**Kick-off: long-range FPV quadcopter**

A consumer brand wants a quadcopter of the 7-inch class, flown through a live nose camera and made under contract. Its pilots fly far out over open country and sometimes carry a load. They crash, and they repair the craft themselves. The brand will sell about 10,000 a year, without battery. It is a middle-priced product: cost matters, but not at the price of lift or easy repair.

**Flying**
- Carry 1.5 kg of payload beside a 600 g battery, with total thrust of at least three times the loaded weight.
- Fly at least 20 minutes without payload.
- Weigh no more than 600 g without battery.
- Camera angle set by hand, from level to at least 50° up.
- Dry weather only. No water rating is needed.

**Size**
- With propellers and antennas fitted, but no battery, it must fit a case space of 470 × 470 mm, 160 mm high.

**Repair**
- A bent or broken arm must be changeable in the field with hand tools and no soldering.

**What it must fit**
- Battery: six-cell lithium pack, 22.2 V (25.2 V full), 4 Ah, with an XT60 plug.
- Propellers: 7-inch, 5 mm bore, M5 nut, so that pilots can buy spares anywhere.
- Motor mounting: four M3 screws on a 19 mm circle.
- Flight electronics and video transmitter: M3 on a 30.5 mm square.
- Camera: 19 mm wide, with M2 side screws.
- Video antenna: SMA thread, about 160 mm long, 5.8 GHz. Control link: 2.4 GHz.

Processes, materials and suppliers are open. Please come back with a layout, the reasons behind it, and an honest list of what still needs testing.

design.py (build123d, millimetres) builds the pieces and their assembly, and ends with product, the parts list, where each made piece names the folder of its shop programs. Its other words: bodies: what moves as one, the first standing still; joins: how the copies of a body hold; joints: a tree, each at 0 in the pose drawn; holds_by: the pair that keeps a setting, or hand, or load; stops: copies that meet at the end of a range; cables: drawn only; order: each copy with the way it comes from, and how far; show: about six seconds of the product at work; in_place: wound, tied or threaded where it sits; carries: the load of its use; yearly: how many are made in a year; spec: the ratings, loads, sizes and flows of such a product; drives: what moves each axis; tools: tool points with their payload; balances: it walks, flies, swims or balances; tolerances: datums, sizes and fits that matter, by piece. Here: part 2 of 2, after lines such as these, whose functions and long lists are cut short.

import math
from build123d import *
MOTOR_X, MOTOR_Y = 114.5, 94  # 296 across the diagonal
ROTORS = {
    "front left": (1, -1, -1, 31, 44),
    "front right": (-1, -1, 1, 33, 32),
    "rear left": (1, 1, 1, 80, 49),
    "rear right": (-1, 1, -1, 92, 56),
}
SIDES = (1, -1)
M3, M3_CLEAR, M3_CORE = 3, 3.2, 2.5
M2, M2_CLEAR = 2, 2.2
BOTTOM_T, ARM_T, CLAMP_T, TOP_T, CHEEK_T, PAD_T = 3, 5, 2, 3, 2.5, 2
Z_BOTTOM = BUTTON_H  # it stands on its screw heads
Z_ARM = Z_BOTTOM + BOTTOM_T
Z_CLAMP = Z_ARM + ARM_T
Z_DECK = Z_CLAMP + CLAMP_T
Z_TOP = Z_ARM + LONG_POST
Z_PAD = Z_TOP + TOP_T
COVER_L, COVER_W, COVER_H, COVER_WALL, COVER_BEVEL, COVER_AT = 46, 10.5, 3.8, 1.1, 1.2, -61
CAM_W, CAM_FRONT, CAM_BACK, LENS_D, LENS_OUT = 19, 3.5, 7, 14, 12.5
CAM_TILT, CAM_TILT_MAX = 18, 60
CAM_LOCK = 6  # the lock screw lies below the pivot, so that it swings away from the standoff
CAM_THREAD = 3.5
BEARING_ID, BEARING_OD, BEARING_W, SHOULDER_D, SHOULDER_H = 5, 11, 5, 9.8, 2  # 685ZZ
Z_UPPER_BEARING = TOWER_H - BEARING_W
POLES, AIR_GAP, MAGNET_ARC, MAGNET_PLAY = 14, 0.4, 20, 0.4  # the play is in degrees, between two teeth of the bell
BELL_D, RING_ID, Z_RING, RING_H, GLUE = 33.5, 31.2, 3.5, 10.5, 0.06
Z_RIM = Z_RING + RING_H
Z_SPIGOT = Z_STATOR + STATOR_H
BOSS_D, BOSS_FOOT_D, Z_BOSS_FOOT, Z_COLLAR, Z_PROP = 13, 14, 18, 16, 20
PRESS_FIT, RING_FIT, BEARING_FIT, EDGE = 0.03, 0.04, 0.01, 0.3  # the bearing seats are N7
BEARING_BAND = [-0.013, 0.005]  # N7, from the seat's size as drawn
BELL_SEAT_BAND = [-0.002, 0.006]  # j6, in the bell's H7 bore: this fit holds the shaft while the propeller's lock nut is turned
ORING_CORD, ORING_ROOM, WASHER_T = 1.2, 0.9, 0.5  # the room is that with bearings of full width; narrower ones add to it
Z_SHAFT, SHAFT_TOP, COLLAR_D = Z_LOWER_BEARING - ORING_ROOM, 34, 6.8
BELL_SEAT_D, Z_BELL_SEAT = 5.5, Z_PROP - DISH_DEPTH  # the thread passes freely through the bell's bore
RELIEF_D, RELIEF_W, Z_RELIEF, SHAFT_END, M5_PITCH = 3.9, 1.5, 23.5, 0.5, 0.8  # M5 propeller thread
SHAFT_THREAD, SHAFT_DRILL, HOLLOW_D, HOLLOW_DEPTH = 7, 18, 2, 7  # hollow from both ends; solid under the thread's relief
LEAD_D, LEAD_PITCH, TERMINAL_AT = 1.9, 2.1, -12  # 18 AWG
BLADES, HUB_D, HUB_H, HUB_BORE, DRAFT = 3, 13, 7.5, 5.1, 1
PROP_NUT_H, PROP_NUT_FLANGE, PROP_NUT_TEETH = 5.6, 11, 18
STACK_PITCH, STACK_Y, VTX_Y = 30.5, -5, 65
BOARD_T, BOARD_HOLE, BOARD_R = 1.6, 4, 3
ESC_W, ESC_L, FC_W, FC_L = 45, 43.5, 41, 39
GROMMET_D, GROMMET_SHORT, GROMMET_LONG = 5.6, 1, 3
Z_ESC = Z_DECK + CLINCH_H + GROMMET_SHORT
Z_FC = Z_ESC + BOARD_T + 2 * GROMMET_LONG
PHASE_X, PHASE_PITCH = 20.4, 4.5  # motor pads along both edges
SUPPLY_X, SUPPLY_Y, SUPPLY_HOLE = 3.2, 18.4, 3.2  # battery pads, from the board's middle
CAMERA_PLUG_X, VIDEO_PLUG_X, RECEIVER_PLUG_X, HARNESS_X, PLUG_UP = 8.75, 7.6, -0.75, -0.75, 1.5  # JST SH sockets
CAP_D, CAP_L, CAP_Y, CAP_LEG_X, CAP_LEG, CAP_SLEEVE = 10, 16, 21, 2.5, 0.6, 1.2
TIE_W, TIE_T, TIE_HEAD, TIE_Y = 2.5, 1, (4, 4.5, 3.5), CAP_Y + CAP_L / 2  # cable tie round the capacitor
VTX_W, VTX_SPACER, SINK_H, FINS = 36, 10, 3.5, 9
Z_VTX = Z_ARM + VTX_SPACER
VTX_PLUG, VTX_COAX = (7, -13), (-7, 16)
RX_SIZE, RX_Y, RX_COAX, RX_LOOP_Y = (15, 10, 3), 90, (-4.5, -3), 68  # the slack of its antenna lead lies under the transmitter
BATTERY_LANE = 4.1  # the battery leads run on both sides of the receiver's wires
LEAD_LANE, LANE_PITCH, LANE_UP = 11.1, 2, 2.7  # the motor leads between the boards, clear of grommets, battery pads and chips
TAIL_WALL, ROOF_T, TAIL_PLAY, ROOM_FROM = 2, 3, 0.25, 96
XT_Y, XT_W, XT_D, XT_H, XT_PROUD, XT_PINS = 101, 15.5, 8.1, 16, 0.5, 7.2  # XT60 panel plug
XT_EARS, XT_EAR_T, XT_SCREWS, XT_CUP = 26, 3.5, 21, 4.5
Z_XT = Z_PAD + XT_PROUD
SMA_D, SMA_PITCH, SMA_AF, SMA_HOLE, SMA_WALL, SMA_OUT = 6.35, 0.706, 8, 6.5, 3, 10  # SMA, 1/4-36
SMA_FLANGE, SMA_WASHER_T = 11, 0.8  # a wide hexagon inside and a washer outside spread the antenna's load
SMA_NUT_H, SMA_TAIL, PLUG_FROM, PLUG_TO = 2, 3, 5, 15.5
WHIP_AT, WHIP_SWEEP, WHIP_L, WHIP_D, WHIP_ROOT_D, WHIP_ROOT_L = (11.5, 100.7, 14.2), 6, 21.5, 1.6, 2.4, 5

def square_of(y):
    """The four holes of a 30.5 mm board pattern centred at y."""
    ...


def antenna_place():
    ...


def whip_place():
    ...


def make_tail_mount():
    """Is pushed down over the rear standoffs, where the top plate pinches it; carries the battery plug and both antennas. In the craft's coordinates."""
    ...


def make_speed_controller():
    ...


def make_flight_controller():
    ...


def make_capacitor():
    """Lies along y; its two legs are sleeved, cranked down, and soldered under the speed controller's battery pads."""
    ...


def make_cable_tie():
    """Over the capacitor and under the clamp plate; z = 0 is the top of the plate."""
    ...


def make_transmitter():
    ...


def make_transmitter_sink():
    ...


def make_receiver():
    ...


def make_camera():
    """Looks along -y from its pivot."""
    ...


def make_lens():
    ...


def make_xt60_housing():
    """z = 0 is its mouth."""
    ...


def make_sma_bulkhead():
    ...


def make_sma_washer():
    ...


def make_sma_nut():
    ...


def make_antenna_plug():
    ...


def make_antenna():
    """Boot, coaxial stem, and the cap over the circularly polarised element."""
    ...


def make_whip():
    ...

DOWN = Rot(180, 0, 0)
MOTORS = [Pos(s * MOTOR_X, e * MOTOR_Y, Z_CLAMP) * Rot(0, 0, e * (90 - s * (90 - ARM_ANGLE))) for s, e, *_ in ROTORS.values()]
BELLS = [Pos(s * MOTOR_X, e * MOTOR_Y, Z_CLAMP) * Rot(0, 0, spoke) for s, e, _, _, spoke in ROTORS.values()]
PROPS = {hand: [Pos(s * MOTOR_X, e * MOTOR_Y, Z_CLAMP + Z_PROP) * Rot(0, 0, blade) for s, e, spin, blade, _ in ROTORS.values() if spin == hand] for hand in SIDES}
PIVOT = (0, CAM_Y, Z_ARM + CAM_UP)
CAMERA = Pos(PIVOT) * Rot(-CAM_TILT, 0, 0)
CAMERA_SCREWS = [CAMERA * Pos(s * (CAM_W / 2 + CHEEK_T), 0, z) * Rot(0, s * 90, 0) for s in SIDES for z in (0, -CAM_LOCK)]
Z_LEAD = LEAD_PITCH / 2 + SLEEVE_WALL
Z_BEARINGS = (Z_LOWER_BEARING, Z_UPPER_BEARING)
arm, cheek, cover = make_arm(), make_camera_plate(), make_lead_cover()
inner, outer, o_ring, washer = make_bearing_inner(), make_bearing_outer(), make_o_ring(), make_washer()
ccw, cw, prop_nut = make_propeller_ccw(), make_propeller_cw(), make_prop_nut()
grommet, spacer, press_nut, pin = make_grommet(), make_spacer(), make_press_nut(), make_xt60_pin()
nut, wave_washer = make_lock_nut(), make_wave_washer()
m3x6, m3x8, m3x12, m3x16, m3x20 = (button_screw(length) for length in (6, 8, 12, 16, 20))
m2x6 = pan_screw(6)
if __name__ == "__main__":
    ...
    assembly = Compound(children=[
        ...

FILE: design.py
        *[place * Pos(0, 0, Z_SHAFT - WASHER_T) * DOWN * m3x6 for place in BELLS],  # Shaft screw
        *[place * cw for place in PROPS[-1]],  # Propeller CW
        *[place * ccw for place in PROPS[1]],  # Propeller CCW
        *[place * Pos(0, 0, Z_PROP + HUB_H) * prop_nut for place in BELLS],  # Propeller nut
        *[Pos(x, y, Z_CLAMP - WASHER_T) * washer for x, y in square_of(STACK_Y)],  # Stack washer
        *[Pos(x, y, Z_CLAMP - WASHER_T) * DOWN * m3x20 for x, y in square_of(STACK_Y)],  # Stack screw
        *[Pos(x, y, Z_BOTTOM) * DOWN * m3x20 for x, y in square_of(VTX_Y)],  # Transmitter screw
        *[Pos(x, y, Z_ESC) * grommet for x, y in square_of(STACK_Y)],  # Grommet
        *[Pos(x, y, Z_FC + BOARD_T) * DOWN * grommet for x, y in square_of(STACK_Y)],  # Grommet
        Pos(0, STACK_Y, Z_ESC) * make_speed_controller(),  # Speed controller-1
        Pos(0, STACK_Y, Z_FC) * make_flight_controller(),  # Flight controller-1
        *[Pos(x, y, Z_FC + BOARD_T + GROMMET_SHORT) * nut for x, y in square_of(STACK_Y)],  # Board nut
        *[Pos(x, y, Z_VTX + BOARD_T) * nut for x, y in square_of(VTX_Y)],  # Board nut
        Pos(0, CAP_Y, Z_DECK + CAP_D / 2) * make_capacitor(),  # Capacitor-1
        Pos(0, TIE_Y, Z_DECK) * make_cable_tie(),  # Cable tie-1
        *[Pos(x, y, Z_ARM) * spacer for x, y in square_of(VTX_Y)],  # Spacer
        Pos(0, VTX_Y, Z_VTX) * make_transmitter(),  # Video transmitter-1
        Pos(0, VTX_Y, Z_VTX + BOARD_T) * make_transmitter_sink(),  # Transmitter heat sink-1
        Pos(0, RX_Y, Z_ARM) * make_receiver(),  # Receiver-1
        *[Pos(PIVOT) * Pos(x, 0, 0) * Plane.YZ.location * cheek for x in (CAM_W / 2, -CAM_W / 2 - CHEEK_T)],  # Camera plate
        CAMERA * make_camera(),  # Camera-1
        CAMERA * Pos(0, 1 - LENS_OUT, 0) * Rot(90, 0, 0) * make_lens(),  # Lens-1
        *[place * wave_washer for place in CAMERA_SCREWS],  # Camera washer
        *[place * Pos(0, 0, WASHER_T) * m2x6 for place in CAMERA_SCREWS],  # Camera screw
        Pos(0, 0, 0) * make_tail_mount(),  # Tail mount-1
        Pos(0, XT_Y, Z_XT) * make_xt60_housing(),  # XT60 housing-1
        *[Pos(s * XT_PINS / 2, XT_Y, Z_XT) * pin for s in SIDES],  # XT60 pin
        *[Pos(s * XT_SCREWS / 2, XT_Y, Z_PAD) * m2x6 for s in SIDES],  # Plug screw
        antenna_place() * make_sma_bulkhead(),  # SMA bulkhead-1
        antenna_place() * make_sma_washer(),  # SMA washer-1
        antenna_place() * Pos(0, 0, SMA_WASHER_T) * make_sma_nut(),  # SMA nut-1
        antenna_place() * make_antenna_plug(),  # Antenna plug-1
        antenna_place() * make_antenna(),  # Video antenna-1
        whip_place() * make_whip(),  # Receiver antenna-1
    ])


# ---- Wiring ----
def at(place, x=0, y=0, z=0):
    return tuple((place * Pos(x, y, z)).position)


def cable(d, colour, corners, last_body="frame"):
    """A lead along straight runs between the corners, bent round each at a little over three diameters."""
    corners = [Vector(corner) for corner in corners]
    ways = [(b - a).normalized() for a, b in zip(corners, corners[1:])]
    through = [(corners[0], ways[0])]
    for corner, before, after in zip(corners[1:], ways, ways[1:]):
        reach = 3.2 * d * math.tan(math.radians(before.get_angle(after)) / 2)
        through += [(corner - before * reach, before), (corner + after * reach, after)]
    through.append((corners[-1], ways[-1]))
    bodies = ["frame"] * (len(through) - 1) + [last_body]
    return {"d": d, "finish": colour, "through": [[body, [round(v, 2) for v in point], [round(v, 3) for v in way]] for body, (point, way) in zip(bodies, through)]}


def loom(colours, corners, last_body="frame"):
    """30 AWG wires side by side at the 1 mm pitch of a JST SH plug."""
    return [cable(0.7, f"{colour} rubber", [(x + k - (len(colours) - 1) / 2, y, z) for x, y, z in corners], last_body) for k, colour in enumerate(colours)]


def motor_lead(motor, side, end, k):
    """From the winding along the arm, inside the standoff and between the boards, out to its pad. k = 0 is nearest the waist."""
    across, lane, high = side * end * (k - 1) * LEAD_PITCH, side * (LEAD_LANE - k * LANE_PITCH), Z_ESC + BOARD_T + LANE_UP
    pad_y = STACK_Y + end * (2.5 - k) * PHASE_PITCH
    turn_y, swing = end * ((32.5 if end > 0 else 30) + 1.3 * k), 4.2 - 1.6 * k  # the outer lead swings round a grommet
    return cable(LEAD_D, "black rubber", [at(motor, TERMINAL_AT, across, Z_LEAD), at(motor, COVER_AT - COVER_L / 2 - 3, across, Z_LEAD), (lane, turn_y, high), (lane, pad_y - end * swing, high), (side * PHASE_X, pad_y, high - 0.7)])


def battery_lead(side, colour, bow):
    """Over the transmitter and the capacitor, and down on to its pad; its slack lies in a bow."""
    low, high, pad = Z_XT - XT_H - XT_CUP / 2, Z_TOP - 5, Z_ESC + BOARD_T + 2.1
    return cable(4, colour, [(side * XT_PINS / 2, XT_Y - 2.2, low), (side * XT_PINS / 2, XT_Y - 7.5, low), (side * BATTERY_LANE, VTX_Y + 17, high - 1), (side * bow, VTX_Y - 4, high), (side * BATTERY_LANE, CAP_Y + CAP_L, high), (side * BATTERY_LANE, CAP_Y + 2, high), (side * SUPPLY_X, STACK_Y + SUPPLY_Y, pad)])


ESC_PLUG_Z, FC_PLUG_Z = Z_ESC + BOARD_T + PLUG_UP, Z_FC + BOARD_T + PLUG_UP
ESC_FRONT, FC_FRONT, FC_BACK = STACK_Y - ESC_L / 2, STACK_Y - FC_L / 2, STACK_Y + FC_L / 2
SMA_END = -SMA_WALL - SMA_NUT_H - SMA_TAIL
Z_LOOM, Z_RX_LEAD = Z_TOP - 2, Z_ARM + RX_SIZE[2] + 1.4


def copies(name, first, last=None):
    return [f"{name}-{n}" for n in range(first, (last or first) + 1)]


def of_motor(name, n, each=1):
    return copies(name, each * (n - 1) + 1, each * n)


def put(names, way=None, travel=40):
    return {"put": names, **({"from": list(way), "travel": travel} if way else {})}


UP, BELOW = (0, 0, 1), (0, 0, -1)
LEAN = [round(v, 4) for v in Plane(antenna_place()).z_dir]
WHIP_WAY = [round(v, 4) for v in Plane(whip_place()).z_dir]
MOTOR_NUMBERS = range(1, len(ROTORS) + 1)
PROP_OF = dict(zip(MOTOR_NUMBERS, ("Propeller CW-1", "Propeller CCW-1", "Propeller CCW-2", "Propeller CW-2")))


def rotor_copies(n):
    singles = [f"{name}-{n}" for name in ("Shaft", "Bell", "Flux ring", "O-ring", "Shaft washer", "Shaft screw", "Propeller nut")]
    return singles + [PROP_OF[n]] + of_motor("Magnet", n, POLES) + of_motor("Bearing inner ring", n, 2)


def motor_joins(n):
    return [
        [f"Shaft-{n}", f"Bell-{n}", "press"],
        [f"Flux ring-{n}", f"Bell-{n}", "press"],
        [f"Stator core-{n}", f"Motor base-{n}", "glue"],
        [f"Lead cover-{n}", f"Arm-{n}", "glue"],
        *[[magnet, f"{seat}-{n}", "glue"] for magnet in of_motor("Magnet", n, POLES) for seat in ("Flux ring", "Bell")],  # the epoxy also fills the play between the teeth
        *[[outer, f"Motor base-{n}", "press"] for outer in of_motor("Bearing outer ring", n, 2)],
    ]


def locked_threads():
    """Each M3 screw except the transmitter's, with the piece that it runs into."""
    long_posts, short_posts, press_nuts = copies("Long standoff", 1, 4), copies("Short standoff", 1, 4), copies("Press nut", 1, 8)
    return [
        *zip(copies("Frame screw", 1, 12), 2 * long_posts + short_posts),
        *zip(copies("Long arm screw", 1, 4), short_posts),
        *zip(copies("Arm screw", 1, 4) + copies("Stack screw", 1, 4), press_nuts),
        *[(screw, f"Motor base-{n}") for n in MOTOR_NUMBERS for screw in of_motor("Motor screw", n, 4)],
        *[(f"Shaft screw-{n}", f"Shaft-{n}") for n in MOTOR_NUMBERS],
    ]


def motor_steps(n):
    lower, upper = ([f"Bearing {ring} ring-{k}" for ring in ("outer", "inner")] for k in (2 * n - 1, 2 * n))
    return [
        # each magnet goes up between two teeth; the cured rotor is spun and balanced to G6.3 with putty in the ring's skirt, which is left out
        {"group": f"rotor {n}", "steps": [put([f"Bell-{n}"]), put([f"Shaft-{n}"], BELOW), put([f"Flux ring-{n}"], BELOW), put(of_motor("Magnet", n, POLES), BELOW)]},
        {"group": f"motor {n}", "steps": [
            put([f"Motor base-{n}"]), put(lower, BELOW), put(upper, UP), put([f"Stator core-{n}", f"Stator winding-{n}"], UP), put([f"@rotor {n}"], UP),
            put([f"O-ring-{n}"], BELOW), put([f"Shaft washer-{n}"], BELOW), put([f"Shaft screw-{n}"], BELOW)]},
        put([f"@motor {n}"], UP), put(of_motor("Motor screw", n, 4), BELOW),
        put([f"Lead sleeve-{n}"], UP),  # it is slid along the leads and shrunk on
    ]


def thread(d, pitch, start, end, male=False):
    return {"male": male, "d": d, "pitch": pitch, "from": list(start), "to": list(end)}


def made(folder, material, finish, **more):
    return {"folder": folder, "material": material, "finish": finish, **more}


def bought(name, finish, material, grams, **more):
    return {"bought": name, "finish": finish, "material": material, "grams": grams, **more}


def black(name):
    return {"bought": name, "finish": "blackened steel"}


LAMINATE, CARBON, ANODISED = "phenolic laminate", "#403d44 plastic", "#1e1d22 anodised"
ARM_ALLOY = "aluminium 7075-T6"
STATOR = "wound motor stator 2807, 12 slots, 1300 KV, 25 V 42 A"
CAMERA_UNIT = "FPV camera 19 mm micro with M2 brass inserts, 5 V 0.6 W"
TRANSMITTER = "video transmitter 5.8 GHz 1.6 W output, 9 V, with heat sink"
XT60 = "XT60 panel plug with M2 brass inserts, male, 60 A"
ANTENNA = "video antenna 5.8 GHz RHCP 160 mm, SMA"
FULL_SPEED = 21500 * 6  # degrees a second

product = {
    "name": "Long-range 7-inch FPV quadcopter",
    "yearly": 10000,
    "balances": True,
    "pieces": {
        "Bottom plate": made("bottom_plate", LAMINATE, CARBON),
        "Clamp plate": made("clamp_plate", LAMINATE, CARBON),
        "Top plate": made("top_plate", LAMINATE, "#5c5960 plastic"),
        "Arm": made("arm", ARM_ALLOY, "#403d44 anodised"),
        "Camera plate": made("camera_plate", LAMINATE, CARBON),
        "Long standoff": made("long_standoff", "aluminium 6061-T6", ANODISED),
        "Short standoff": made("short_standoff", "aluminium 6061-T6", ANODISED),
        "Battery pad": made("battery_pad", "rubber", "#26252b rubber"),
        "Lead cover": made("lead_cover", "PC", "#48424a plastic"),
        "Tail mount": made("tail_mount", "TPU", "#9694a0 plastic"),  # 60 Shore D
        "Motor base": made("motor_base", "aluminium 7075-T6", ANODISED),
        "Bell": made("bell", "aluminium 7075-T6", ANODISED),
        "Flux ring": made("flux_ring", "mild steel S235", "#2a282d paint"),
        "Shaft": made("shaft", "stainless steel 420", "stainless steel", threads=[thread(BEARING_ID, M5_PITCH, (0, 0, SHAFT_TOP), (0, 0, Z_RELIEF + RELIEF_W), male=True), thread(M3, 0.5, (0, 0, Z_SHAFT), (0, 0, Z_SHAFT + SHAFT_THREAD))]),
        "Propeller CW": made("propeller_cw", "PC", "#c9b2a0 clear"),
        "Propeller CCW": made("propeller_ccw", "PC", "#c9b2a0 clear"),
        "Speed controller": made("speed_controller", "FR4", "black plastic"),
        "Flight controller": made("flight_controller", "FR4", "#1f3f86 plastic"),
        "Stator core": bought(STATOR, "#4d5a50 paint", "electrical steel M270-35A", 11.5),
        "Stator winding": bought(STATOR, "copper", "copper", 9),
        "Magnet": bought("arc magnet N52H 5.2 x 7 x 1.2", "nickel", "neodymium", 0.32),
        "Bearing outer ring": {"bought": "BEARING 685"},
        "Bearing inner ring": {"bought": "BEARING 685"},
        "O-ring": {"bought": f"ORING {BEARING_ID}x{ORING_CORD}"},
        "Shaft washer": {"bought": "ISO7089 M3"},
        "Shaft screw": black("ISO7380 M3x6"),
        "Propeller nut": bought("nylon-insert lock nut M5 with serrated flange, low", ANODISED, "aluminium 7075-T6", 0.6, threads=[thread(BEARING_ID, M5_PITCH, (0, 0, 0), (0, 0, PROP_NUT_H))]),
        "Lead sleeve": bought("heat-shrink sleeve 6 x 16", "black rubber", "rubber", 0.1),
        "Motor screw": black("ISO7380 M3x8"),
        "Frame screw": black("ISO7380 M3x8"),
        "Arm screw": black("ISO7380 M3x12"),
        "Long arm screw": black("ISO7380 M3x16"),
        "Stack screw": black("ISO7380 M3x20"),
        "Stack washer": {"bought": "ISO7089 M3"},
        "Transmitter screw": black("ISO7380 M3x20"),
        "Camera screw": black("ISO7045 M2x6"),
        "Camera washer": black("DIN137 M2"),
        "Plug screw": black("ISO7045 M2x6"),
        "Press nut": black("CLINCH M3"),
        "Board nut": black("ISO10511 M3"),
        "Grommet": bought("silicone damping grommet M3 for a 4 mm hole", "#2c4a9a rubber", "silicone", 0.1),
        "Spacer": bought("nylon hexagon spacer M3 x 10, threaded through", "black plastic", "PA6", 0.22, threads=[thread(M3, 0.5, (0, 0, 0), (0, 0, VTX_SPACER))]),
        "Capacitor": bought("electrolytic capacitor 470 uF 35 V low ESR, 10 x 16, legs formed and sleeved", "black plastic", "aluminium", 2.2),
        "Cable tie": bought("nylon cable tie 2.5 x 100, trimmed", "black plastic", "PA6", 0.2, flexible=True),
        "Battery strap": bought("hook-and-loop battery strap 20 x 400 with buckle", "black rubber", "PA6", 12, flexible=True),
        "Video transmitter": bought(TRANSMITTER, "#b9b4a8 plastic", "FR4", 10),
        "Transmitter heat sink": bought(TRANSMITTER, "#b8323f paint", "aluminium", 4.5),
        "Receiver": bought("radio control receiver 2.4 GHz, 5 V 0.5 W", "black plastic", "FR4", 1),
        "Receiver antenna": bought("receiver whip antenna 2.4 GHz with 65 mm U.FL lead", "black plastic", "PVC", 0.4),
        "Camera": bought(CAMERA_UNIT, "#26252b plastic", "ABS", 7.5, threads=[thread(M2, 0.4, (s * CAM_W / 2, 0, z), (s * (CAM_W / 2 - CAM_THREAD), 0, z)) for s in SIDES for z in (0, -CAM_LOCK)]),
        "Lens": bought(CAMERA_UNIT, "#30344a plastic", "glass", 0.1),
        "XT60 housing": bought(XT60, "#f4cf14 plastic", "PA6", 2, threads=[thread(M2, 0.4, (s * XT_SCREWS / 2, 0, -XT_PROUD - ROOF_T), (s * XT_SCREWS / 2, 0, -XT_PROUD - ROOF_T - XT_EAR_T)) for s in SIDES]),
        "XT60 pin": bought(XT60, "gold", "brass", 1.3),
        "SMA bulkhead": bought("SMA bulkhead socket, 11 mm hexagon, with U.FL pigtail", "gold", "brass", 4, threads=[thread(SMA_D, SMA_PITCH, (0, 0, SMA_OUT), (0, 0, -SMA_WALL), male=True)]),
        "SMA washer": bought("SMA panel washer 6.5 x 11 x 0.8", "gold", "brass", 0.4),
        "SMA nut": bought("SMA panel nut 1/4-36", "gold", "brass", 0.4, threads=[thread(SMA_D, SMA_PITCH, (0, 0, 0), (0, 0, SMA_NUT_H))]),
        "Antenna plug": bought(ANTENNA, "gold", "brass", 3, threads=[thread(SMA_D, SMA_PITCH, (0, 0, PLUG_FROM), (0, 0, SMA_OUT))]),
        "Video antenna": bought(ANTENNA, "#35313a plastic", "PVC", 9),
    },
    "bodies": {
        "frame": ["Bottom plate-1"],
        **{f"{name} rotor": rotor_copies(n) for n, name in zip(MOTOR_NUMBERS, ROTORS)},
        "camera": ["Camera-1", "Lens-1", *copies("Camera screw", 1, 4), *copies("Camera washer", 1, 4)],
    },
    "joins": [
        *[join for n in MOTOR_NUMBERS for join in motor_joins(n)],
        *[[press_nut, "Clamp plate-1", "press"] for press_nut in copies("Press nut", 1, 8)],  # their knurled shanks cut into the plate and are drawn plain
        *[[screw, piece, "glue"] for screw, piece in locked_threads()],  # medium thread locker, which a key undoes
        ["Battery pad-1", "Top plate-1", "glue"],
        ["Receiver-1", "Bottom plate-1", "glue"],  # double-sided tape
        ["Receiver antenna-1", "Tail mount-1", "glue"],
        ["Capacitor-1", "Speed controller-1", "solder"],
        ["Cable tie-1", "Capacitor-1", "tie"],
        ["Battery strap-1", "Top plate-1", "tie"],
        *[[cheek, deck, "press"] for cheek in copies("Camera plate", 1, 2) for deck in ("Bottom plate-1", "Top plate-1")],
        *[["Tail mount-1", post, "press"] for post in copies("Long standoff", 3, 4)],
    ],
    "joints": [
        *[{"name": name, "type": "hinge", "on": "frame", "moves": f"{name} rotor", "at": [s * MOTOR_X, e * MOTOR_Y, Z_CLAMP + Z_UPPER_BEARING], "axis": [0, 0, spin]} for name, (s, e, spin, *_) in ROTORS.items()],
        {"name": "camera tilt", "type": "hinge", "on": "frame", "moves": "camera", "at": list(PIVOT), "axis": [-1, 0, 0], "range": [-CAM_TILT, CAM_TILT_MAX - CAM_TILT], "holds_by": ["Camera-1", "Camera plate-1"]},  # four screws, slackened to set it, clamp it to both plates
    ],
    "stops": [{"joint": "camera tilt", "at": end, "between": ["Camera screw-2", "Camera plate-1"]} for end in (-CAM_TILT, CAM_TILT_MAX - CAM_TILT)],
    # 1300 KV is 7.3 mN m an ampere: 19 A lasting, 42 A at full throttle
    "drives": [{"joint": name, "by": [f"Stator core-{n}", f"Flux ring-{n}"], "rated": 0.14, "peak": 0.31, "speed": FULL_SPEED, "brake": False} for n, name in zip(MOTOR_NUMBERS, ROTORS)],
    "carries": [{"on": ["Battery pad-1"], "newtons": 80}],  # battery and payload, at full thrust
    "tools": [{"on": "Battery pad-1", "at": [0, 0, Z_PAD + PAD_T], "payload_kg": 1.5}],
    # Rails:
    #   VBAT  22.2 V (25.2 full), six-cell pack on the XT60, 12 AWG: 60 A lasting, 168 A for seconds; 470 uF across the pads and 4.7 uF at each half bridge
    #     at their rated torque the four motors run at under 0.6 duty, and take 45 A from the pack
    #   10 V 0.1 A, step-down on the speed controller: gate drivers; 3.3 V from it: motor controllers
    #   9 V 1 A, step-down on the flight controller: video transmitter
    #   5 V 1 A, step-down on the flight controller: camera
    #   4.5 V 0.4 A, through a diode each from 5 V and from the USB socket: receiver; 3.3 V 0.3 A from it: processor, gyro, barometer, log memory, text overlay
    # Loads and inputs:
    #   each motor: one three-phase bridge of the speed controller (40 V, 1.4 milliohm transistors; 19 A lasting, 42 A for seconds), three 18 AWG leads; its position is read from the undriven phase
    #   speed controller to flight controller: eight wires (VBAT, ground, four throttles, current, telemetry)
    #   camera: three wires; video transmitter: five wires, coaxial lead to the SMA socket; receiver: four wires, coaxial lead to its whip; no two sockets are alike
    #   stop: the radio's arming switch or loss of signal cuts all four throttles; pulling the XT60 isolates. No brakes, encoders or fans.
    #   protection: surge clamps at 33 V, and a shunt by which the flight controller limits the pack current: above 60 A for 3 s at most, then 45 A for 50 s; such craft carry no fuse
    "cables": [
        *[motor_lead(motor, s, e, k) for motor, (s, e, *_) in zip(MOTORS, ROTORS.values()) for k in range(3)],
        battery_lead(-1, "red rubber", 15),
        battery_lead(1, "black rubber", 0),
        *loom(("black", "red", "white", "white", "white", "white", "yellow", "green"), [(HARNESS_X, ESC_FRONT, ESC_PLUG_Z), (HARNESS_X, ESC_FRONT - 5, ESC_PLUG_Z), (HARNESS_X, ESC_FRONT - 5, FC_PLUG_Z), (HARNESS_X, FC_FRONT, FC_PLUG_Z)]),
        *loom(("red", "black", "yellow"), [(CAMERA_PLUG_X, FC_FRONT, FC_PLUG_Z), (CAMERA_PLUG_X, FC_FRONT - 5, FC_PLUG_Z), (4.5, -38, FC_PLUG_Z), (4.5, -50, FC_PLUG_Z), (0, -66, Z_DECK), at(CAMERA, 0, CAM_BACK + 2, 2)], "camera"),
        *loom(("red", "black", "black", "yellow", "white"), [(VIDEO_PLUG_X, FC_BACK, FC_PLUG_Z), (VIDEO_PLUG_X, FC_BACK + 2, FC_PLUG_Z), (VIDEO_PLUG_X + 0.5, CAP_Y, Z_LOOM), (VIDEO_PLUG_X + 0.5, CAP_Y + CAP_L, Z_LOOM), (VTX_PLUG[0], VTX_Y + VTX_PLUG[1], Z_LOOM), (VTX_PLUG[0], VTX_Y + VTX_PLUG[1], Z_VTX + BOARD_T + 4)]),
        *loom(("red", "black", "green", "white"), [(RECEIVER_PLUG_X, FC_BACK, FC_PLUG_Z), (RECEIVER_PLUG_X, FC_BACK + 2, FC_PLUG_Z), (0, CAP_Y, Z_LOOM), (0, RX_Y - 3.5, Z_LOOM), (0, RX_Y - 3.5, Z_ARM + RX_SIZE[2])]),
        cable(1.2, "black rubber", [(VTX_COAX[0], VTX_Y + VTX_COAX[1] + 1.3, Z_VTX + 2.8), (VTX_COAX[0], 87, Z_VTX + 2.8), (VTX_COAX[0], 94, 9.5), (0, 102.5, 9), at(antenna_place(), z=SMA_END - 5.2), at(antenna_place(), z=SMA_END)]),
        # 65 mm long: it is plugged in, and stays so, with the tail mount off its standoffs
        cable(0.8, "grey rubber", [(RX_COAX[0], RX_Y + RX_COAX[1] - 1.3, Z_RX_LEAD), (RX_COAX[0], RX_LOOP_Y, Z_RX_LEAD), (5, RX_LOOP_Y, Z_RX_LEAD), (5, XT_Y - 5, Z_RX_LEAD), (8.3, WHIP_AT[1] - 0.3, Z_RX_LEAD), at(whip_place(), z=-3.2), WHIP_AT]),
    ],
    "order": [
        put(["Bottom plate-1"]), put(copies("Long arm screw", 1, 4), BELOW),  # the plate then lies on their heads, and they locate the arms and the deck
        *[put([arm], UP) for arm in copies("Arm", 1, 4)],
        {"group": "deck", "steps": [put(["Clamp plate-1"]), put(copies("Press nut", 1, 8), UP), put(copies("Stack washer", 1, 4), BELOW), put(copies("Stack screw", 1, 4), BELOW)]},
        put(["@deck"], UP),
        put(copies("Short standoff", 1, 4), UP), put(copies("Arm screw", 1, 4), BELOW),
        put(copies("Long standoff", 1, 4), UP), put(copies("Frame screw", 1, 4), BELOW),
        *[step for n in MOTOR_NUMBERS for step in motor_steps(n)],
        {"group": "speed controller", "steps": [put(["Speed controller-1"]), put(copies("Grommet", 1, 4), UP), put(["Capacitor-1"], BELOW)]},
        put(["@speed controller"], UP), {"put": ["Cable tie-1"], "in_place": "tied"},  # the motor leads are soldered now
        *[step for screw, spacer in zip(copies("Transmitter screw", 1, 4), copies("Spacer", 1, 4)) for step in (put([screw], BELOW), put([spacer], UP))],
        put(["Video transmitter-1", "Transmitter heat sink-1"], UP), put(copies("Board nut", 5, 8), UP),
        put(["Receiver-1"], UP),
        # the XT60 comes with its two leads soldered on
        {"group": "tail", "steps": [
            put(["Tail mount-1"]), put(["SMA bulkhead-1"], [-v for v in LEAN]), put(["SMA washer-1"], LEAN), put(["SMA nut-1"], LEAN),
            put(["XT60 housing-1", *copies("XT60 pin", 1, 2)], BELOW), put(copies("Plug screw", 1, 2), UP), put(["Receiver antenna-1"], WHIP_WAY)]},
        put(["@tail"], UP),  # the whip is plugged in before; after, the battery leads are soldered to the speed controller, which still lies open
        {"group": "flight controller", "steps": [put(["Flight controller-1"]), put(copies("Grommet", 5, 8), BELOW)]},
        put(["@flight controller"], UP), put(copies("Board nut", 1, 4), UP),
        {"group": "nose", "steps": [
            put(["Camera-1", "Lens-1"]), put(["Camera plate-1"], (1, 0, 0)), put(["Camera plate-2"], (-1, 0, 0)),
            put(copies("Camera washer", 1, 2), (1, 0, 0)), put(copies("Camera washer", 3, 4), (-1, 0, 0)),
            put(copies("Camera screw", 1, 2), (1, 0, 0)), put(copies("Camera screw", 3, 4), (-1, 0, 0))]},
        put(["@nose"], UP),
        put(["Antenna plug-1", "Video antenna-1"], LEAN),
        put(copies("Lead cover", 1, 4), UP),
        put(["Top plate-1"], UP), put(copies("Frame screw", 5, 12), UP), put(["Battery pad-1"], UP), {"put": ["Battery strap-1"], "in_place": "tied"},
        put(list(PROP_OF.values()), UP), put(copies("Propeller nut", 1, 4), UP),
    ],
    "show": [
        {"move": {"camera tilt": -CAM_TILT}, "seconds": 0.6},
        {"move": {"camera tilt": CAM_TILT_MAX - CAM_TILT}, "seconds": 0.9},
        {"move": {name: 360 for name in ROTORS}, "seconds": 1.2, "steady": True},
        {"move": {**{name: 3240 for name in ROTORS}, "camera tilt": 0}, "seconds": 3.5, "steady": True},
    ],
    "tolerances": {
        "Motor base": {"features": [{"at": [(BEARING_OD - BEARING_FIT) / 2, 0, z + BEARING_W / 2], "size": BEARING_BAND} for z in Z_BEARINGS]},
        "Shaft": {"features": [{"at": [BELL_SEAT_D / 2, 0, (Z_COLLAR + Z_BELL_SEAT) / 2], "size": BELL_SEAT_BAND}]},
        "Bell": {"features": [{"at": [(RING_ID + RING_FIT) / 2, 0, (Z_SPIGOT + Z_RIM) / 2], "size": "js7"}]},
        "Flux ring": {"features": [{"at": [RING_ID / 2, 0, RING_H / 2], "size": "H7"}]},
    },
    "spec": {
        "grams": 580,
        "volts": 22.2,
        "loads": [{"on": f"Motor base-{n}", "newtons": 25, "way": [0, 0, 1]} for n in MOTOR_NUMBERS],  # full thrust
    },
}
